We supply control-panel builders, who join field wires to cabinet wires in long rows on a mounting rail.
We need a feed-through terminal block with screw clamps for 2.5 mm² wire, one wire at each end.

1. Volume is 5 million a year. This is a cheap product, and cost decides the order.
2. Pitch is 5.1 mm, to suit our jumpers. Blocks stand face to face, and our end plate covers the last.
3. At most 70 mm across the rail and 52 mm high.
4. It fits IEC 60715 rails TH 35-7.5 and TH 35-15, with lips 1 and 1.5 mm thick. It presses on by hand, stays where it is put, and comes off with a screwdriver at under 50 N.
5. It takes 0.5 to 4 mm² solid wire, stripped 10 mm, with insulation up to 3.9 mm. The open clamp passes gauge A3 of IEC 60947-1, 2.4 x 2.8 mm. A wire must not be able to miss the clamp.
6. Fitters work from above with a 0.6 x 3.5 mm blade, at 0.4 to 0.6 Nm and up to 50 N of push. Nothing may fall out. A 2.5 mm² wire holds 50 N of pull.
7. Rating to IEC 60947-7-1: 800 V, 24 A, 8 kV impulse, pollution degree 3, 0.3 kA for one second, 45 K rise. This needs 8 mm clearance and 10 mm creepage.
8. IP20 in a row; insulation to V-0.
9. Our jumpers enter from above at the middle and are 8 mm wide along the wire. They need an M2.5 thread and, 2.8 mm either side of it, openings 1.4 mm along the wire by 1.8 mm.
10. Our markers clip into both shoulders, four a side at 3.1 mm pitch. Their necks are 1 mm wide and their feet 1.7 mm, 1.3 to 1.7 mm deep.

We have moulding, press, turning and automatic assembly shops, and outside suppliers for castings, springs, fasteners, heat treatment and plating.

---

## What 5.1 mm and 0.6 Nm demand

The pitch is the hardest limit. Across 5.1 mm I must fit a 2.4 mm gauge, the metal that clamps the wire, and insulation.

The loads follow from the driver:

- **Clamp force:** an M2.5 screw gives F = T/(0.2d), so 0.4 to 0.6 Nm makes 800 to 1,200 N. Plastic this thin should carry none of it.
- **Wire pull:** at 800 N and a friction of only 0.1 on two faces, the wire holds 2 x 0.1 x 800 = 160 N, against 50 N asked.
- **Short-time current:** 300 A at 120 A/mm², the usual one-second limit for copper, needs 2.5 mm² everywhere.

## Choosing the layout

| Choice | Taken | Alternative | Why it loses |
|---|---|---|---|
| Clamp | Steel yoke that the screw pulls up under the wire | Screw tip directly on the wire | A 1.9 mm tip has at most 2.84 mm²; 1,200 N puts 420 MPa or more on the wire and damages fine strands |
| | | Fixed cage with a loose pressure plate | Ten million more small pieces a year |
| Housing | One shell, open at the front and covered by the next block | Two closed shells | 0.6 wall + 0.1 + 4.1 yoke + 0.1 + 0.6 wall = 5.5 mm, over the pitch |
| Rail foot | Spring legs moulded with the housing | Separate steel foot | Another piece and another assembly step |

The two clamps stand in line, 22.9 mm apart, with the jumper channel between them. The screws stand upright over the wires. The block comes to 60.1 x 46.5 x 5.1 mm.

## A clamp that closes on itself

The screw does not travel when it tightens. Its tip stands on the copper bar, and the yoke, which cannot turn in its pocket, climbs 0.45 mm a turn. The force runs from screw to yoke, wire, bar and back to the screw.

The yoke is 0.8 mm strip folded into a box. Its inside width is 2.5 mm, which passes the gauge and makes 4.1 mm outside. Fully open, 3.7 mm is free between its floor and the bar. It travels 3.6 mm, enough to grip a 0.5 mm² wire.

The strip's ends overlap on top, and both are tapped. That gives about 1.5 mm of thread, or 3.3 pitches, once the yoke has risen onto a wire.

A raised yoke leaves a space underneath where a wire could slip in unclamped. A tab therefore hangs 3.3 mm from the floor's entry end. With the yoke right up, it still reaches 0.6 mm below the funnel's throat.

## Carrying 24 A past the jumper holes

The bar is straight copper, 1.6 mm thick. Brass of the same section would lose several times the heat. Its ends are 2.3 mm wide, to pass through the yokes. Its middle widens to 4.2 mm, because the M2.5 hole takes 2.5 mm of it: (4.2 − 2.5) x 1.6 = 2.72 mm² remains. Eight grooves across the underside of each end leave ridges that bite into the wire, and 2.3 x 1.35 = 3.1 mm² remains over the grooves.

## Keeping the screw in and the driver's push off the bar

The fitter's 50 N acts 5.45 mm outside the rib that supports the bar. That bends the bar with 50 x 5.45 / (2.3 x 1.6²/6) = 278 MPa, about where hard copper yields. Bending lowers the head by only 0.03 mm, but the bar also tilts in its seat, so the bore's floor lies 0.1 mm under the head to catch it.

That floor has a 2.65 mm hole, which guides the screw with 0.075 mm of play a side. Tightening torque tries to twist the bar in the housing with 0.6/0.0229 = 26 N at each screw. The guides take this before the bar reaches its barbs, which have 0.25 mm of play.

A bead of 3.55 mm over the 3.75 mm head keeps the screw captive; the blade also measures 3.55 mm over its corners, so it has no play there. Moulded in, the bead would lock the core, so a hot punch forms it after the screw is fitted. It lies 1.3 mm above the head. An undone screw leaves its thread within 1.27 mm, so it idles and cannot jack itself out. Only 0.03 mm is left over, and the tolerances must still be worked out against it.

## Gripping two thicknesses of rail

Each foot hangs on two legs, 0.6 mm thick at the waist, 0.7 mm at the back with the draft, and about 7.3 mm long. To pass the rail's edge it moves 1.2 mm, which strains the legs by about 3 x 0.7 x 1.2 / 7.3² = 4.7%. At 1 mm thick they would see nearly 7%. A fork between the legs stops the foot after 1.7 mm. There the strain is 3 x 0.7 x 1.7 / 7.3² = 6.7%; unless the resin's data allow that, the fork must stand closer.

A 1.5 mm lip bears on a step, with the nose 1 mm behind it. A 1 mm lip bears on a wedge above the step, which draws the block down. Both leave the legs slightly bent, so the block grips the rail. Each foot has a screwdriver hook; the two feet differ in outline.

## Leading the wire in

Each end has a flared funnel with a round bed of 4.3 mm, which takes the insulation to 18 mm from the middle. A wire stripped 10 mm then ends at 8 mm and covers the whole clamping floor, which runs from 8.8 to 14.1 mm.

## Materials and processes at 5 million a year

| Piece | Count | Material | Process | What it asks of the shape |
|---|---|---|---|---|
| Housing | 1 | PA6 V0 | Injection moulding | Tool opens across the thickness; slides from the top and both ends; 0.6° draft; marker grooves run with the pull |
| Current bar | 1 | Copper ETP, rolled hard, tinned | Progressive die, coined teeth, tapped | One thickness, shallow teeth |
| Yoke | 2 | Steel DC01, case hardened, zinc plated | Progressive die, multi-slide folding, tapped | 0.4 mm inner bends, reliefs beside the tab |
| Screw | 2 | Bolt steel 23MnB4, hardened, zinc plated | Cold heading, rolled thread | Blank neck under the head |

No catalogue parts are bought in. The same yoke serves both ends, turned half a turn.

## Order of assembly

1. Slide a yoke over each end of the bar, tabs down and outward.
2. Press this set into the open face until two barbed fingers snap over the bar. The barbs are only 0.25 mm deep, so that they strip off the core; they hold the set until the screws are in.
3. Drop in the screws and drive them. Each point finds the yoke's countersink.
4. Stake the beads.

## Check against the brief

| Need | Verdict |
|---|---|
| 1 Cost | Not costed; six pieces, all from high-volume processes. The price of a block must be worked out before release |
| 2 Pitch | Met, 5.1 mm |
| 3 Size | Met, 60.1 x 46.5 mm |
| 4 Rail | Both lips fit. Pressing on, grip along the rail and release to be tested; estimate for release 14 N conditioned, 38 N dry |
| 5 Wires | Met: 2.5 x 3.7 mm open, 4.3 mm for insulation, tab bars the wrong way in |
| 6 Torque | Open: the yoke must change and be tested, see below |
| 6 Push, pull, captive screws | Pull met by calculation. To be tested: the push, on copper that yields above 278 MPa; the bead's hold (estimate 70 N) and the blade's fit through the bead, once it is opened beyond 3.55 mm |
| 7 Clearance and creepage | Met: 11.7 mm to the rail. To the next block about 9.7 mm through air and 11 mm over surfaces, with the wire pushed home. This presumes a resin of CTI 600; the 8 kV impulse is to be tested |
| 7 Short-time current | 110 A/mm² at the narrowest copper; to be tested |
| 7 Temperature rise | To be tested |
| 8 IP20, V-0 | IP20 met in a row: heads lie 7.4 mm down 4 mm bores. V-0 not shown: the resin must be rated so at 0.35 mm, the thinnest wall |
| 9 Jumpers | Met: channel 8.7 mm, M2.5 thread, openings 1.4 x 1.8 mm at 2.8 mm either side |
| 10 Markers | Met, throat at least 1.09 mm and undercut 1.9 mm |

**Weak spots; the first stays open, the others I accept:**

- The yoke has little reserve against over-tightening. I estimate 1,300 MPa in its upper bends at 1,200 N, against about 1,700 MPa for the hard case, and the soft core yields under it. Its strip, bends or steel must change before release, and first parts need a torque test.
- The screw tip beds into the copper at the first tightening.
- The bore's front wall is 0.35 to 0.4 mm and relies on the next block behind it.
- Ferrules with a 4.7 mm collar do not enter the funnel.
- Housings must be conditioned before use, because dry PA6 makes the feet stiff.
- Live metal can be touched at the open face until a block or end plate covers it.

design.py (build123d, millimetres) builds the pieces and their assembly, and ends with product, the parts list, where each made piece names the folder of its shop programs. Its other words: bodies: what moves as one, the first standing still; joins: how the copies of a body hold; joints: a tree, each at 0 in the pose drawn; stops: copies that meet at the end of a range; couples: gears, screws, belts and cables; order: each copy with the way it comes from, and how far; show: about six seconds of the product at work; stands: false if it is held, hung or bolted down; mounted: what a wall, door or bench holds; set: formed after fitting; yearly: how many are made in a year; spec: the ratings, loads, sizes and flows of such a product; tools: tool points with their payload.

FILE: design.py
"""Feed-through terminal block, 2.5 mm2, 800 V, 24 A, with screw clamps, for a 35 mm top-hat rail."""
from build123d import *


# Housing: x along the wire, y from the open face to the back, z up from the feet
thick, height, lean = 5.1, 46.5, 0.6  # lean: mould draft in degrees
floor_y, track_y, web_y = 4.2, 4.5, 3.7  # inside of the back wall: in general, behind the metal, under the shoulders
foot_y, low_rib_y, hook_web_y = 1.1, 2.85, 4.4
axis_x, axis_y = 11.45, 2.35  # screw axes
tower_r, tower_z, channel_x, channel_z = 2.8, 34.5, 5, 39
bore_d, mouth_d = 3.85, 4  # at the floor and at the top, for a blade of 0.6 x 3.5
guide_d = 2.65  # the bore's floor guides the screw, and so takes the tightening torque off the barbs
seat_gap = 0.1  # under the head, which lands there before the screwdriver's push bends the bar for good
keeper_d, keeper_h = 3.55, 0.45  # a bead over the head keeps the screw captive and passes the blade
bed_d, bed_x, bed_z = 4.3, 18, 25.2  # takes the insulation up to the throat; walls so thin fill only along a round bed
recess, web_recess = 0.3, 0.6  # depths from the back
foot_core = 2.6  # depth
rib_w, ring_z, ring_d, ring_hole = 0.8, 14, 5.1, 3.6
socket_x, socket_z, socket_d = 23, 16, 2
gate_z, gate_d, dimple_d = 9.2, 1.2, 3.2
marker_at, marker_pitch, marker_count = (17.4, 44.6), 3.1, 4
finger_x, finger_w = 6.3, 1.3
barb, barb_play = 0.25, 0.25  # the barbs hold the bar until the screws are in; as deep as strips off the core
blend = 0.15  # at the pockets' floors
# DIN foot for rails IEC 60715 TH 35-7.5 and TH 35-15, 35 over lips 1 and 1.5 thick. A thin lip bears on the wedge at the
# leg's foot, which draws the block down; a thick one bears on the step under the wedge. Either keeps the legs bent.
rail_x, rail_z = 17.5, 6.9
grip, reach = 0.2, 1  # of the step over the rail's edge, and of the nose beyond the step
wedge_drop, wedge_l, slot, mouth = 1.1, 0.3, 1.75, 1.8  # under the floor: the wedge's lower end, the nose's root and its tip
step_x, nose_x = rail_x - grip, rail_x - grip - reach
leg_z, fork_z = 12, 8.9

# Current bar
bar_z, bar_t, bar_l = 26.45, 1.6, 30.8
bar_w, bar_end_w, bar_middle = 4.2, 2.3, 10
jumper_x, jumper_l = 2.8, 1.4
jumper_w = 1.8  # leaves webs that the die can bear
ridge_pitch, ridge_count, ridge_w, ridge_depth = 0.7, 8, 0.65, 0.25
bar_top, bar_play, top_play = bar_z + bar_t, 0.02, 0.15

# Yoke: the open clamp passes gauge A3 of IEC 60947-1, 2.4 wide and 2.8 high
yoke_z, yoke_l, yoke_w, yoke_h = 22, 6.8, 4.1, 8
strip, bend_r, floor_l = 0.8, 0.4, 5.3
flap_gap = 0.13  # none at the far edge, where the lower flap and its tongue bear under the upper bend
belly_l, belly_w, belly_h = 1.8, 1.05, 0.3  # it stops short of the bends
eye_d, eye_z = 2.9, 3.7
window_w, window_z, tongue_w, tongue_play = 2.6, 5.6, 2.4, 0.1
lip_w, lip_h = 3, 0.1  # on the upper flap's edge
tab_w, tab_drop = 3, 3.3
corner_r, corner_cut, sink_d = 0.3, 0.7, 2.7
outer_r, lower_top = bend_r + strip, yoke_h - strip - flap_gap
flat = yoke_w / 2 - outer_r  # from the middle to where the bends begin
flap_edge, sill_z, tab_x = flat + bend_r - flap_gap, lower_top - strip - tongue_play, floor_l / 2 + outer_r
edge_gap = bend_r - (bend_r ** 2 - (bar_end_w / 2 - flat) ** 2) ** 0.5  # the bar's edges meet the bends first
lift, drop = bar_z - yoke_z - strip - edge_gap, yoke_z + lower_top - strip - bar_top - edge_gap

# Screw M2.5. Undone past the open stop, it climbs out of the yoke's thread and idles under the bead, its plain point still in the hole.
thread_d, pitch = 2.5, 0.45
shank_l, thread_l, blank_d, point_d, point_l = 9, 8.3, 2.2, 1.9, 0.6
head_d, head_h, edge_r, drive_w, drive_depth = 3.75, 2, 0.2, 0.7, 0.9
spare = 1.3  # from the head up to the bead

# Outlines of the housing's right half: corners (x, z) or (x, z, radius)
UPPER = [(channel_x, channel_z, 0.8), (channel_x, 44.5), (8.4, height), (16.5, height, 0.3), (16.5, 46), (16.1, 45.9),
         (25.2, 36.8), (25.3, 37.2, 0.15), (25.8, 37.1, 0.2), (25.8, 36.6), (19, 25.6, 15), (28, 14.7, 0.4),
         (27.6, 14), (27.2, 14), (27.2, 13.1)]
NOSE = [(18.2, -0.1, 1.3), (16.6, 2.7, 6), (nose_x, rail_z - mouth), (step_x, rail_z - slot, 0.3), (step_x, rail_z - wedge_drop),
        (step_x + wedge_l, rail_z - wedge_drop + wedge_l, 0.9), (17.7, fork_z), (17.6, leg_z, 0.6),
        (16, leg_z, 0.5), (16, rail_z, 0.4), (14.5, rail_z), (14.2, 7.2)]
INNER_LEG = [(18.25, leg_z, 0.7), (18.3, fork_z), (18.3, 6.2, 1.5), (18.05, 4.7, 0.5)]
TOWER_POCKET = [(12.5, 36), (18, 36, 0.3), (18, 39.6), (14.7, 42.9, 0.8), (14.7, 45.5, 0.3), (12.5, 45.5)]
SHOULDER_POCKET = [(18.9, 38.7, 0.25), (23.3, 34.3, 0.25), (22.5, 32.5), (18.9, 30, 0.25)]
CLAMP_ROOM = [(channel_x, 20.9), (channel_x, bar_z - bar_play), (6, bar_z - bar_play), (6, 20.9, 0.5), (7.7, 20.9), (13.6, 17.4),
              (15.9, 17.4, 0.2), (15.9, 21.4), (15.6, 21.6), (15.6, 28.1), (16.5, 28.1), (18, 29.3),
              (18, 35.2, 0.2), (13.8, 35.2, 0.2), (13.8, tower_z), (9.1, tower_z), (9.1, 35.2), (8.5, 35.2),
              (8.5, 37.3), (8, 37.3), (5.2, 34.5), (5.2, 29.7), (5.9, 29.4, 0.7), (5.9, bar_top + top_play, 0.7),
              (4.4, bar_top + top_play), (4.4, 34.9, 0.6), (7.7, 38.2), (8.5, 38.2), (8.5, 39.5, 0.5), (5.15, 39.1), (4.9, 40.5)]
YOKE_TRACK = [(7.7, 21.2), (13.7, 17.7), (15.4, 17.7), (15.4, 34.2), (7.7, 34.2)]
LOWER_ROOM = [(6.6, 19.9), (7.2, 19.3, 0.8), (8, 19.5), (13.4, 16.4), (15.2, 16.4, 0.5), (15.2, 8.2, 0.5),
              (7.6, 8.2), (7, 8.6, 0.8), (6.4, 8.2), (1, 8.2), (1, 8.5)]
FUNNEL_POCKET = [(16.7, 21.2, 0.5), (22.6, 18.3, 0.5), (21.4, 17.3, 0.6), (20.4, 17.7, 0.8), (19.7, 17.4), (16.7, 17.4, 0.5)]
SOCKET_POCKET = [(16.3, 16.4, 0.5), (19.6, 16.4), (20.1, 15.9), (20.9, 15.9, 0.3), (21.3, 14.5, 1.8), (23.2, 13.7, 1.8),
                 (24.7, 14.8, 0.7), (25.5, 14.2, 0.7), (25.4, 13.1, 0.7), (16.3, 13.1, 0.5)]
CHEEK_RECESS = [(5.7, 33, 0.2), (7, 33, 0.2), (7, 36.6, 1), (8.7, 36.8, 0.2), (8.7, 43.4, 0.2), (5.7, 43.4, 0.2)]
FOOT_CORE = [(17.5, 4.1, 0.3), (24, 2.9, 0.3), (24, 2, 0.3), (18.8, 1, 0.5)]
SET_BACK = [(15.5, -1), (15.5, 6.3), (16.8, 6.3), (16.8, fork_z), (15, fork_z), (15, 13.8), (17, 13.8), (17, 13.4), (24.1, 13.4)]
MARKER_GROOVE = [(1, 0.5), (0.6, -0.9), (1, -1.3), (1, -1.7), (0.7, -2)]  # along and into the shoulder

# The legs are thinned to 0.6 at the waist, so that PA6 bears the bend onto the rail
# The two feet differ: outer leg and hook, window round the fork, slot in the fork, web behind the hook, set-back face
RIGHT = dict(
    outline=[(28, 13.1, 0.7), (28, 11.6, 0.7), (25.5, 11.6, 0.6), (24.85, 8), (24, 3.9, 0.5), (25.9, 3.5, 0.2),
             (26.3, 5.1, 0.4), (27.7, 5, 0.8), (27.7, 2, 1.5)],
    window=[*INNER_LEG, (23.3, 4.1, 0.6), (24.25, 8.1), (24.8, leg_z, 0.6),
            (23.1, leg_z, 0.5), (22.7, fork_z), (21.9, 5.2, 0.5), (20, 5.6, 0.5), (20, leg_z, 0.5)],
    fork=[(20.8, leg_z, 0.5), (20.8, 6.9), (21.5, 6.5), (21.8, fork_z), (22.2, leg_z, 0.5)],
    web=[(25.4, 4.9), (27, 4.9), (26.5, 3.2), (25, 3.2)],
    set_back=[(24.1, 12.4, 0.5), (26.5, 12.4), (26.5, 11.8), (27.2, 11.3), (29, 11.3), (29, -1)],
    fork_tip=[(19.3, fork_z), (19.3, 5.3), (22.4, 4.7), (23.5, fork_z)])
LEFT = dict(
    outline=[(32, 13.1, 0.7), (32, 11.6, 0.7), (30.9, 11.6), (30.2, 11), (28.05, 11, 0.6), (27.05, 7.3),
             (26.3, 3.8, 0.5), (28, 3.3, 0.2), (28.5, 4.6, 0.8), (30.4, 5.6, 0.7), (31.2, 5, 0.6), (31.2, 2.3, 2)],
    window=[*INNER_LEG, (25.5, 3.6, 0.6), (26.45, 7.4), (27.35, 11, 0.6),
            (25, 11, 0.5), (24.3, fork_z), (22.4, 5.1, 0.5), (20, 5.5, 0.5), (20, leg_z, 0.5)],
    fork=[(21, 11.5, 0.5), (21, 8.1), (21.3, 7.5, 0.4), (21.1, 7), (22.1, 6.7, 0.6), (23.2, fork_z), (24.1, 11.5, 0.5)],
    web=[(28.1, 5.2), (30.3, 5.2), (29.5, 3.1), (27.4, 3.1)],
    set_back=[(24.1, 12.3, 0.5), (30.5, 12.3), (30.6, 11.8), (31.2, 11.3), (33, 11.3), (33, -1)],
    fork_tip=[(19.3, fork_z), (19.3, 5.1), (22.9, 4.6), (25.1, fork_z)])

# Tapered rooms and studs, as rows of rectangles
FUNNEL = [(15.5, 1.05, 3.65, 22.8, 26.4), (16.1, 1, 3.7, 22.65, 26.7), (18, 0.7, 4.4, 21.8, 28.1), (27, 0.6, 4.5, 17.3, 34.6)]  # x, y, y, z, z
CHEEK_ROOM = [(38.9, 4.6, 8.2, 0.8, 4.1), (43.5, 4.5, 8.25, 0.75, 4.15), (44.4, 4.45, 8.3, 0.7, 4.45), (47, 4.4, 8.35, 0.65, 4.5)]  # z, x, x, y, y
PEG = [(0.2, 7.5, 9, 13.5, 14.5), (1.1, 7.45, 9.05, 13.1, 14.55), (3.9, 7.4, 9.1, 13, 14.6), (floor_y, 7.1, 9.4, 12.7, 14.9)]  # y, x, x, z, z
TAB_GUIDE = [(4, 13.7, 14.2, 18.5, 21), (track_y, 13.5, 14.4, 18.1, 21.2)]  # y, x, x, z, z
DOME = [(0, 3), (2.5, 3), (3.4, 3.5, 2), (3.9, 4.3), (0, 4.3)]  # radius, y

BAR = [(bar_middle / 2, bar_w / 2), (bar_middle / 2 + 0.5, bar_end_w / 2), (bar_l / 2, bar_end_w / 2, corner_r)]
RIDGES = [side * axis_x + (i - (ridge_count - 1) / 2) * ridge_pitch for side in (-1, 1) for i in range(ridge_count)]


def flipped(corners):
    return [(-x, *rest) for x, *rest in reversed(corners)]


def both(corners):
    return corners + flipped(corners)


def pair(part):
    return [part, part.mirror(Plane.YZ)]


def shape(corners):
    """A closed outline with rounded corners."""
    with BuildSketch() as sketch:
        with BuildLine():
            FilletPolyline([c[:2] for c in corners], radius=[c[2] if len(c) > 2 else 0 for c in corners], close=True)
        make_face()
    return sketch.sketch


def drafted(outline, y0, y1, angle=lean):
    """An outline at depth y0, drawn out to y1; it narrows on the way, or widens if the angle is negative."""
    with BuildPart() as prism:
        with BuildSketch(Plane.XZ.offset(-y0)):
            add(shape(outline) if isinstance(outline, list) else outline)
        extrude(amount=abs(y1 - y0), dir=(0, y1 - y0, 0))
        draft([f for f in prism.faces() if abs(f.normal_at().Y) < 0.5], Plane((0, y0, 0), z_dir=(0, y1 - y0, 0)), angle)
    return prism.part


def pocket(corners, depth):
    """A drafted room in the open face, blended into its floor."""
    with BuildPart() as room:
        add(drafted(corners, 0, depth))
        fillet(room.faces().sort_by(Axis.Y)[-1].edges(), blend)
    return room.part


def straight(plane, corners, start, end):
    """An outline on a plane, drawn out along its normal without draft."""
    with BuildPart() as prism:
        with BuildSketch(plane.offset(start)):
            add(shape(corners))
        extrude(amount=end - start, dir=plane.z_dir)
    return prism.part


def lofted(plane, rows):
    """A body with flat sides through rectangles (offset, u0, u1, v0, v1)."""
    with BuildPart() as body:
        for at, u0, u1, v0, v1 in rows:
            with BuildSketch(plane.offset(at)), Locations(((u0 + u1) / 2, (v0 + v1) / 2)):
                Rectangle(u1 - u0, v1 - v0)
        loft(ruled=True)
    return body.part


def turned(profile, axis):
    """A body of revolution: (radius, z) about Z, (radius, y) about Y, or (x, radius) about X."""
    with BuildPart() as body:
        with BuildSketch(Plane.XZ if axis == Axis.Z else Plane.XY):
            add(shape(profile))
        revolve(axis=axis)
    return body.part


def funnel(end):
    """The wire's way in, out to x = end: a flared room with a round bed in its sides."""
    mouth_x, *mouth = FUNNEL[-1]
    throat_x, bed = FUNNEL[1][0], bed_d / 2
    profile = [(throat_x, 0), (throat_x, bed / 2), (bed_x, bed), (mouth_x, bed + 0.08), (end, bed + 0.08), (end, 0)]
    return lofted(Plane.YZ, FUNNEL + [(end, *mouth)]) + Pos(0, thick / 2, bed_z) * turned(profile, Axis.X)


def screw_bore(staked):
    """The guide and the tapered bore over it."""
    seat_z, keeper_z = bar_top + shank_l - seat_gap, bar_top + shank_l + head_h + spare
    guide, bore, mouth, keeper = guide_d / 2, bore_d / 2, mouth_d / 2, keeper_d / 2
    # A moulded bead would lock the side core: a hot punch stakes the taper down into one after the screw is in
    wall = bore + (mouth - bore) * (keeper_z - seat_z) / (height - seat_z)
    bead = [(wall, keeper_z), (keeper, keeper_z), (keeper, keeper_z + keeper_h), (mouth, keeper_z + keeper_h + mouth - keeper)]
    profile = [(0, tower_z - 0.1), (guide, tower_z - 0.1), (guide, seat_z - 0.3), (guide + 0.3, seat_z), (bore, seat_z),
               *(bead if staked else [(mouth, height)]), (mouth, height + 0.5), (0, height + 0.5)]
    return Pos(axis_x, axis_y) * turned(profile, Axis.Z)


def make_housing(staked=True):
    with BuildPart() as housing:
        add(drafted(UPPER + RIGHT["outline"] + NOSE + flipped(UPPER + LEFT["outline"] + NOSE), 0, thick, -lean))

        # Spring feet: two legs each, and a fork between them that stops the foot
        for side, foot in enumerate((RIGHT, LEFT)):
            set_back = shape(SET_BACK + foot["set_back"]) - shape(foot["fork_tip"])
            for room in (drafted(foot["window"], 0, thick), drafted(foot["fork"], 0, thick), drafted(set_back, 0, foot_y)):
                add(pair(room)[side], mode=Mode.SUBTRACT)
            add(pair(drafted(foot["web"], hook_web_y, thick, -lean))[side])

        # Pockets in the open face
        add(drafted(both(CLAMP_ROOM), 0, floor_y), mode=Mode.SUBTRACT)
        add(pocket(both(LOWER_ROOM), floor_y), mode=Mode.SUBTRACT)
        tower_x, tower_y = axis_x + tower_r, axis_y - tower_r
        tower = straight(Plane.XY, [(0, tower_y), (tower_x - 0.05, tower_y, tower_r), (tower_x + 0.05, thick), (0, thick)], tower_z, height)
        for room in (pocket(TOWER_POCKET, floor_y) - tower, pocket(SHOULDER_POCKET, web_y), pocket(FUNNEL_POCKET, floor_y),
                     pocket(SOCKET_POCKET, floor_y), drafted(YOKE_TRACK, floor_y, track_y, 20)):
            add(pair(room), mode=Mode.SUBTRACT)

        # Seat for the bar's middle, set-back cross rib, and the channel's thinned wall
        seat_x = bar_middle / 2 + 0.2
        add(drafted(both([(seat_x, bar_z - bar_play), (seat_x, bar_top + top_play)]), 0, track_y), mode=Mode.SUBTRACT)
        add(drafted(both([(channel_x, 19.5), (channel_x, 21.5)]), 0, foot_y), mode=Mode.SUBTRACT)
        add(straight(Plane.YZ, [(floor_y, 32), (track_y, channel_z + 0.5), (floor_y, channel_z + 0.5)], -4.3, 4.3), mode=Mode.SUBTRACT)

        # Marker grooves on the shoulders
        groove = shape(both(MARKER_GROOVE))
        for i in range(marker_count):
            add(pair(drafted(Location(marker_at, -45) * Pos(i * marker_pitch, 0) * groove, 0, thick)), mode=Mode.SUBTRACT)

        # Wire funnels, screwdriver bores and the room between the cheeks
        for room in (funnel(28), screw_bore(staked), lofted(Plane.XY, CHEEK_ROOM)):
            add(pair(room), mode=Mode.SUBTRACT)

        # Lead-ins for the bar and the yokes, and the partitions' set-back tops
        for wedge in (straight(Plane.YZ, [(0, 25.9), (0.8, bar_z), (0, bar_z)], 4.8, 6.2),
                      straight(Plane.XY, [(15.9, 0), (15.5, 1), (15.5, 0)], 21.3, 28.3),
                      straight(Plane.YZ, [(0, 34.7), (foot_y, 35.6), (foot_y, 38.4), (0, 38.4)], 4.2, 8.45)):
            add(pair(wedge), mode=Mode.SUBTRACT)

        # Barbed fingers that snap over the bar
        catch_y = axis_y - bar_end_w / 2 - barb_play
        finger = [(track_y, bar_top), (catch_y, bar_top), (catch_y - barb / 2, bar_top - barb), (0.7, bar_top - barb),
                  (0.3, 28.3), (0.3, 28.9), (1.6, 29.1), (track_y, 29.5)]
        sides = [(finger_x, bar_z), (finger_x + finger_w, bar_z), (finger_x + finger_w, tower_z), (finger_x, tower_z)]
        add(pair(straight(Plane.YZ, finger, 0, axis_x) & drafted(sides, 0, thick, -lean)))

        # Ribs, ring, gate dome, pegs and tab guides on the back wall
        add(pair(drafted([(channel_x, 8), (channel_x + rib_w, 8), (channel_x + rib_w, 20), (channel_x, 20)], low_rib_y, track_y, -lean)))
        add(drafted(both([(rib_w / 2, 8), (rib_w / 2, ring_z)]), low_rib_y, track_y, -lean))
        add(drafted(Pos(0, ring_z) * Face(Wire.make_circle(ring_d / 2)), low_rib_y, track_y, -lean))
        add((Pos(0, 0, gate_z) * turned(DOME, Axis.Y)).split(Plane.XY.offset(8)))
        for stud in (PEG, TAB_GUIDE):
            add(pair(lofted(Plane.XZ, [(-y, *sizes) for y, *sizes in stud])))

        # Through holes
        add(drafted(Pos(0, ring_z) * Face(Wire.make_circle(ring_hole / 2)), low_rib_y, thick), mode=Mode.SUBTRACT)
        socket = turned([(0, 0), (socket_d / 2 + 0.2, 0), (socket_d / 2, 0.4), (socket_d / 2 - 0.05, thick), (0, thick)], Axis.Y)
        add(pair(Pos(socket_x, 0, socket_z) * socket), mode=Mode.SUBTRACT)

        # Recesses in the back, and the dimple round the gate
        for outline, depth in ((CHEEK_RECESS, recess), (SHOULDER_POCKET, web_recess), (FOOT_CORE, foot_core)):
            add(pair(drafted(outline, thick, thick - depth)), mode=Mode.SUBTRACT)
        dimple = [(gate_d / 2, thick), (gate_d / 2, thick - recess), (dimple_d / 2 - recess, thick - recess), (dimple_d / 2, thick)]
        add(Pos(0, 0, gate_z) * turned(dimple, Axis.Y), mode=Mode.SUBTRACT)
    return housing.part


def make_current_bar():
    with BuildPart() as bar:
        with BuildSketch():
            add(shape(both(BAR + [(x, -y, *r) for x, y, *r in reversed(BAR)])))
            Circle(thread_d / 2, mode=Mode.SUBTRACT)  # M2.5 for a screwed jumper
            with GridLocations(2 * jumper_x, 0, 2, 1):
                RectangleRounded(jumper_l, jumper_w, corner_r, mode=Mode.SUBTRACT)
        extrude(amount=bar_t)

        # Ridges that bite into the wire
        with BuildSketch(Plane.XZ), Locations([(x, 0) for x in RIDGES]):
            Polygon((-ridge_w / 2, 0), (ridge_w / 2, 0), (0, ridge_depth), align=None)
        extrude(amount=bar_w, both=True, mode=Mode.SUBTRACT)
    return bar.part


def make_yoke():
    side, inner, end, floor = yoke_w / 2, yoke_w / 2 - strip, yoke_l / 2, floor_l / 2
    with BuildPart() as yoke:
        # The strip, folded into a box
        add(straight(Plane.YZ, [
            (0, yoke_h), (side, yoke_h, outer_r), (side, 0, outer_r), (-side, 0, outer_r), (-side, lower_top, outer_r),
            (0, lower_top), (0, lower_top - strip), (-inner, lower_top - strip, bend_r), (-inner, strip, bend_r),
            (inner, strip, bend_r), (inner, yoke_h - strip, bend_r), (0, yoke_h - strip)], -end, end))

        # Eyes in the walls, and reliefs at the floor's ends
        with BuildSketch(Plane.XZ):
            with Locations((0, eye_z)):
                Circle(eye_d / 2)
            Polygon((floor, 0), (end, 0), (end, outer_r + corner_cut), (floor, outer_r), align=None)
            Polygon((-end, 0), (-floor, 0), (-floor, outer_r), (-end, outer_r), align=None)
        extrude(amount=yoke_w, both=True, mode=Mode.SUBTRACT)

        # A window in each wall; it ends half way round the upper bend, so that both threads stay closed
        for way, sill, top in ((1, sill_z, yoke_h), (-1, window_z, lower_top)):
            window = [(flat, sill), (side, sill), (side, top), (flat, top - outer_r)]
            add(straight(Plane.YZ, [(way * y, z) for y, z in window], -window_w / 2, window_w / 2), mode=Mode.SUBTRACT)

        # The flaps' free halves, one over the other; the lower one's tongue lies in the far window
        lower = [(end, 0), (end, flap_edge, corner_r), (tongue_w / 2, flap_edge), (tongue_w / 2, side)]
        upper = [(end, 0), (end, lip_h - side, corner_r), (lip_w / 2 + lip_h, lip_h - side), (lip_w / 2, -side)]
        for flap, top in ((lower, lower_top), (upper, yoke_h)):
            add(straight(Plane.XY, both(flap), top - strip, top))

        # Guard tab, which bars the room under the raised yoke; it flares from the floor's width in its bend
        tab = [(0, 0), (tab_x - strip, 0, bend_r), (tab_x - strip, -tab_drop), (tab_x, -tab_drop), (tab_x, strip, outer_r), (0, strip)]
        plan = [(flat, 0), (flat, floor), (tab_w / 2, tab_x - strip), (tab_w / 2, tab_x)]
        add(straight(Plane.XZ, tab, -side, side) & straight(Plane.XY.rotated((0, 0, -90)), both(plan), -tab_drop, strip))
        fillet(yoke.edges().filter_by(Axis.X).group_by(Axis.Z)[0], corner_r)

        # The belly stiffens the floor and beds the wire; its edges bite into it
        for top, mode in ((0, Mode.ADD), (strip, Mode.SUBTRACT)):
            with BuildSketch(Plane.XY.offset(top)):
                RectangleRounded(belly_l + 2 * belly_h, belly_w + 2 * belly_h, corner_r + belly_h)
            extrude(amount=-belly_h, taper=45, mode=mode)

        # M2.5 through both flaps, each hung on its own wall; no collar can be drawn so near a bend
        with Locations((0, 0, yoke_h)):
            CounterSinkHole(thread_d / 2, sink_d / 2, yoke_h - window_z, 90)
    return yoke.part


def make_screw():
    top, point, thread = shank_l + head_h, point_d / 2, thread_d / 2
    with BuildPart() as screw:
        add(turned([(0, 0), (point, 0, edge_r / 2), (point, point_l), (thread, point_l + thread - point), (thread, thread_l), (blank_d / 2, thread_l),
                    (blank_d / 2, shank_l, edge_r), (head_d / 2, shank_l, edge_r), (head_d / 2, top, edge_r / 2), (0, top)], Axis.Z))
        with Locations((0, 0, top)):
            Box(2 * head_d, drive_w, 2 * drive_depth, mode=Mode.SUBTRACT)
    return screw.part


if __name__ == "__main__":
    housing, bar, yoke, screw = make_housing(), make_current_bar(), make_yoke(), make_screw()
    assembly = Compound(children=[
        Location((0, 0, 0)) * housing,  # Housing-1
        Location((0, axis_y, bar_z)) * bar,  # Current bar-1
        Location((-axis_x, axis_y, yoke_z), (0, 0, 180)) * yoke,  # Yoke-1
        Location((axis_x, axis_y, yoke_z)) * yoke,  # Yoke-2
        Location((-axis_x, axis_y, bar_top)) * screw,  # Screw-1
        Location((axis_x, axis_y, bar_top)) * screw,  # Screw-2
    ])

opened, shut = -360 * drop / pitch, 360 * lift / pitch
SIDES = [("left", 1, -1), ("right", 2, 1)]
product = {
    "name": "DIN rail feed-through terminal block 2.5 mm2",
    "yearly": 5000000,
    "pieces": {
        "Housing": {"folder": "housing", "material": "PA6 V0", "finish": "#d7cbb4 plastic", "set": True},
        "Current bar": {"folder": "current_bar", "material": "copper ETP", "finish": "tin"},  # the strip is rolled hard
        "Yoke": {"folder": "yoke", "material": "steel DC01", "finish": "zinc steel",
                 "threads": [{"male": False, "d": thread_d, "pitch": pitch, "from": [0, 0, yoke_h], "to": [0, 0, lower_top - strip]}]},
        "Screw": {"folder": "screw", "material": "bolt steel 23MnB4", "finish": "zinc steel",
                  "threads": [{"male": True, "d": thread_d, "pitch": pitch, "from": [0, 0, point_l], "to": [0, 0, thread_l]}]}},
    "bodies": {"frame": ["Housing-1", "Current bar-1"], "left screw": ["Screw-1"], "right screw": ["Screw-2"],
               "left yoke": ["Yoke-1"], "right yoke": ["Yoke-2"]},
    "joins": [["Current bar-1", "Housing-1", "snap"]],
    "joints": [joint for name, n, s in SIDES for joint in (
        {"name": f"{name} screw", "type": "hinge", "on": "frame", "moves": f"{name} screw",
         "at": [s * axis_x, axis_y, bar_top], "axis": [0, 0, -1], "range": [opened, shut]},
        {"name": f"{name} clamp", "type": "slide", "on": "frame", "moves": f"{name} yoke",
         "at": [s * axis_x, axis_y, yoke_z], "axis": [0, 0, 1], "range": [-drop, lift]})],
    "couples": [{"follows": f"{name} clamp", "drive": f"{name} screw", "ratio": pitch / 360, "between": [f"Yoke-{n}", f"Screw-{n}"]}
                for name, n, s in SIDES],
    "stops": [{"joint": f"{name} clamp", "at": end, "between": [f"Yoke-{n}", "Current bar-1"]} for name, n, s in SIDES for end in (-drop, lift)],
    "order": [
        {"put": ["Housing-1"]},
        {"group": "clamp set", "steps": [
            {"put": ["Current bar-1"]},
            {"put": ["Yoke-1"], "from": [-1, 0, 0], "travel": 10},
            {"put": ["Yoke-2"], "from": [1, 0, 0], "travel": 10}]},
        {"put": ["@clamp set"], "from": [0, -1, 0], "travel": 8},
        {"put": ["Screw-1", "Screw-2"], "from": [0, 0, 1], "travel": 20}],  # then the beads are staked
    "show": [{"move": {"left screw": shut}, "seconds": 2}, {"move": {"right screw": shut}, "seconds": 2},
             {"move": {"left screw": 0, "right screw": 0}, "seconds": 2}],
    "stands": False, "mounted": ["Housing-1"],
    "spec": {"size": [60, thick, height], "grams": 7.5, "mates": [["Housing-1", "DIN foot"]],
             "swap": {"pull": [0, 0, 1], "grip": "Housing-1", "release": "screwdriver in the hook of either foot", "live": False, "tools": True},
             "volts": 800, "amps": 24, "hz": 50, "ka": 0.3, "bil_kv": 8, "watts_lost": 0.77,
             "ip": 20,  # in a row, where the next block or an end plate covers the open face
             "work": [{"drive": f"{name} screw", "by": "hand", "out": f"{name} clamp", "travel": lift, "newtons": 800} for name, n, s in SIDES],
             "loads": [load for name, n, s in SIDES for load in (
                 {"joint": f"{name} screw", "newton_metres": 0.6},
                 {"on": f"Screw-{n}", "newtons": 50, "way": [0, 0, -1]},  # the screwdriver's push
                 {"on": f"Yoke-{n}", "newtons": 50, "way": [s, 0, 0]})]},  # the wire's pull
}
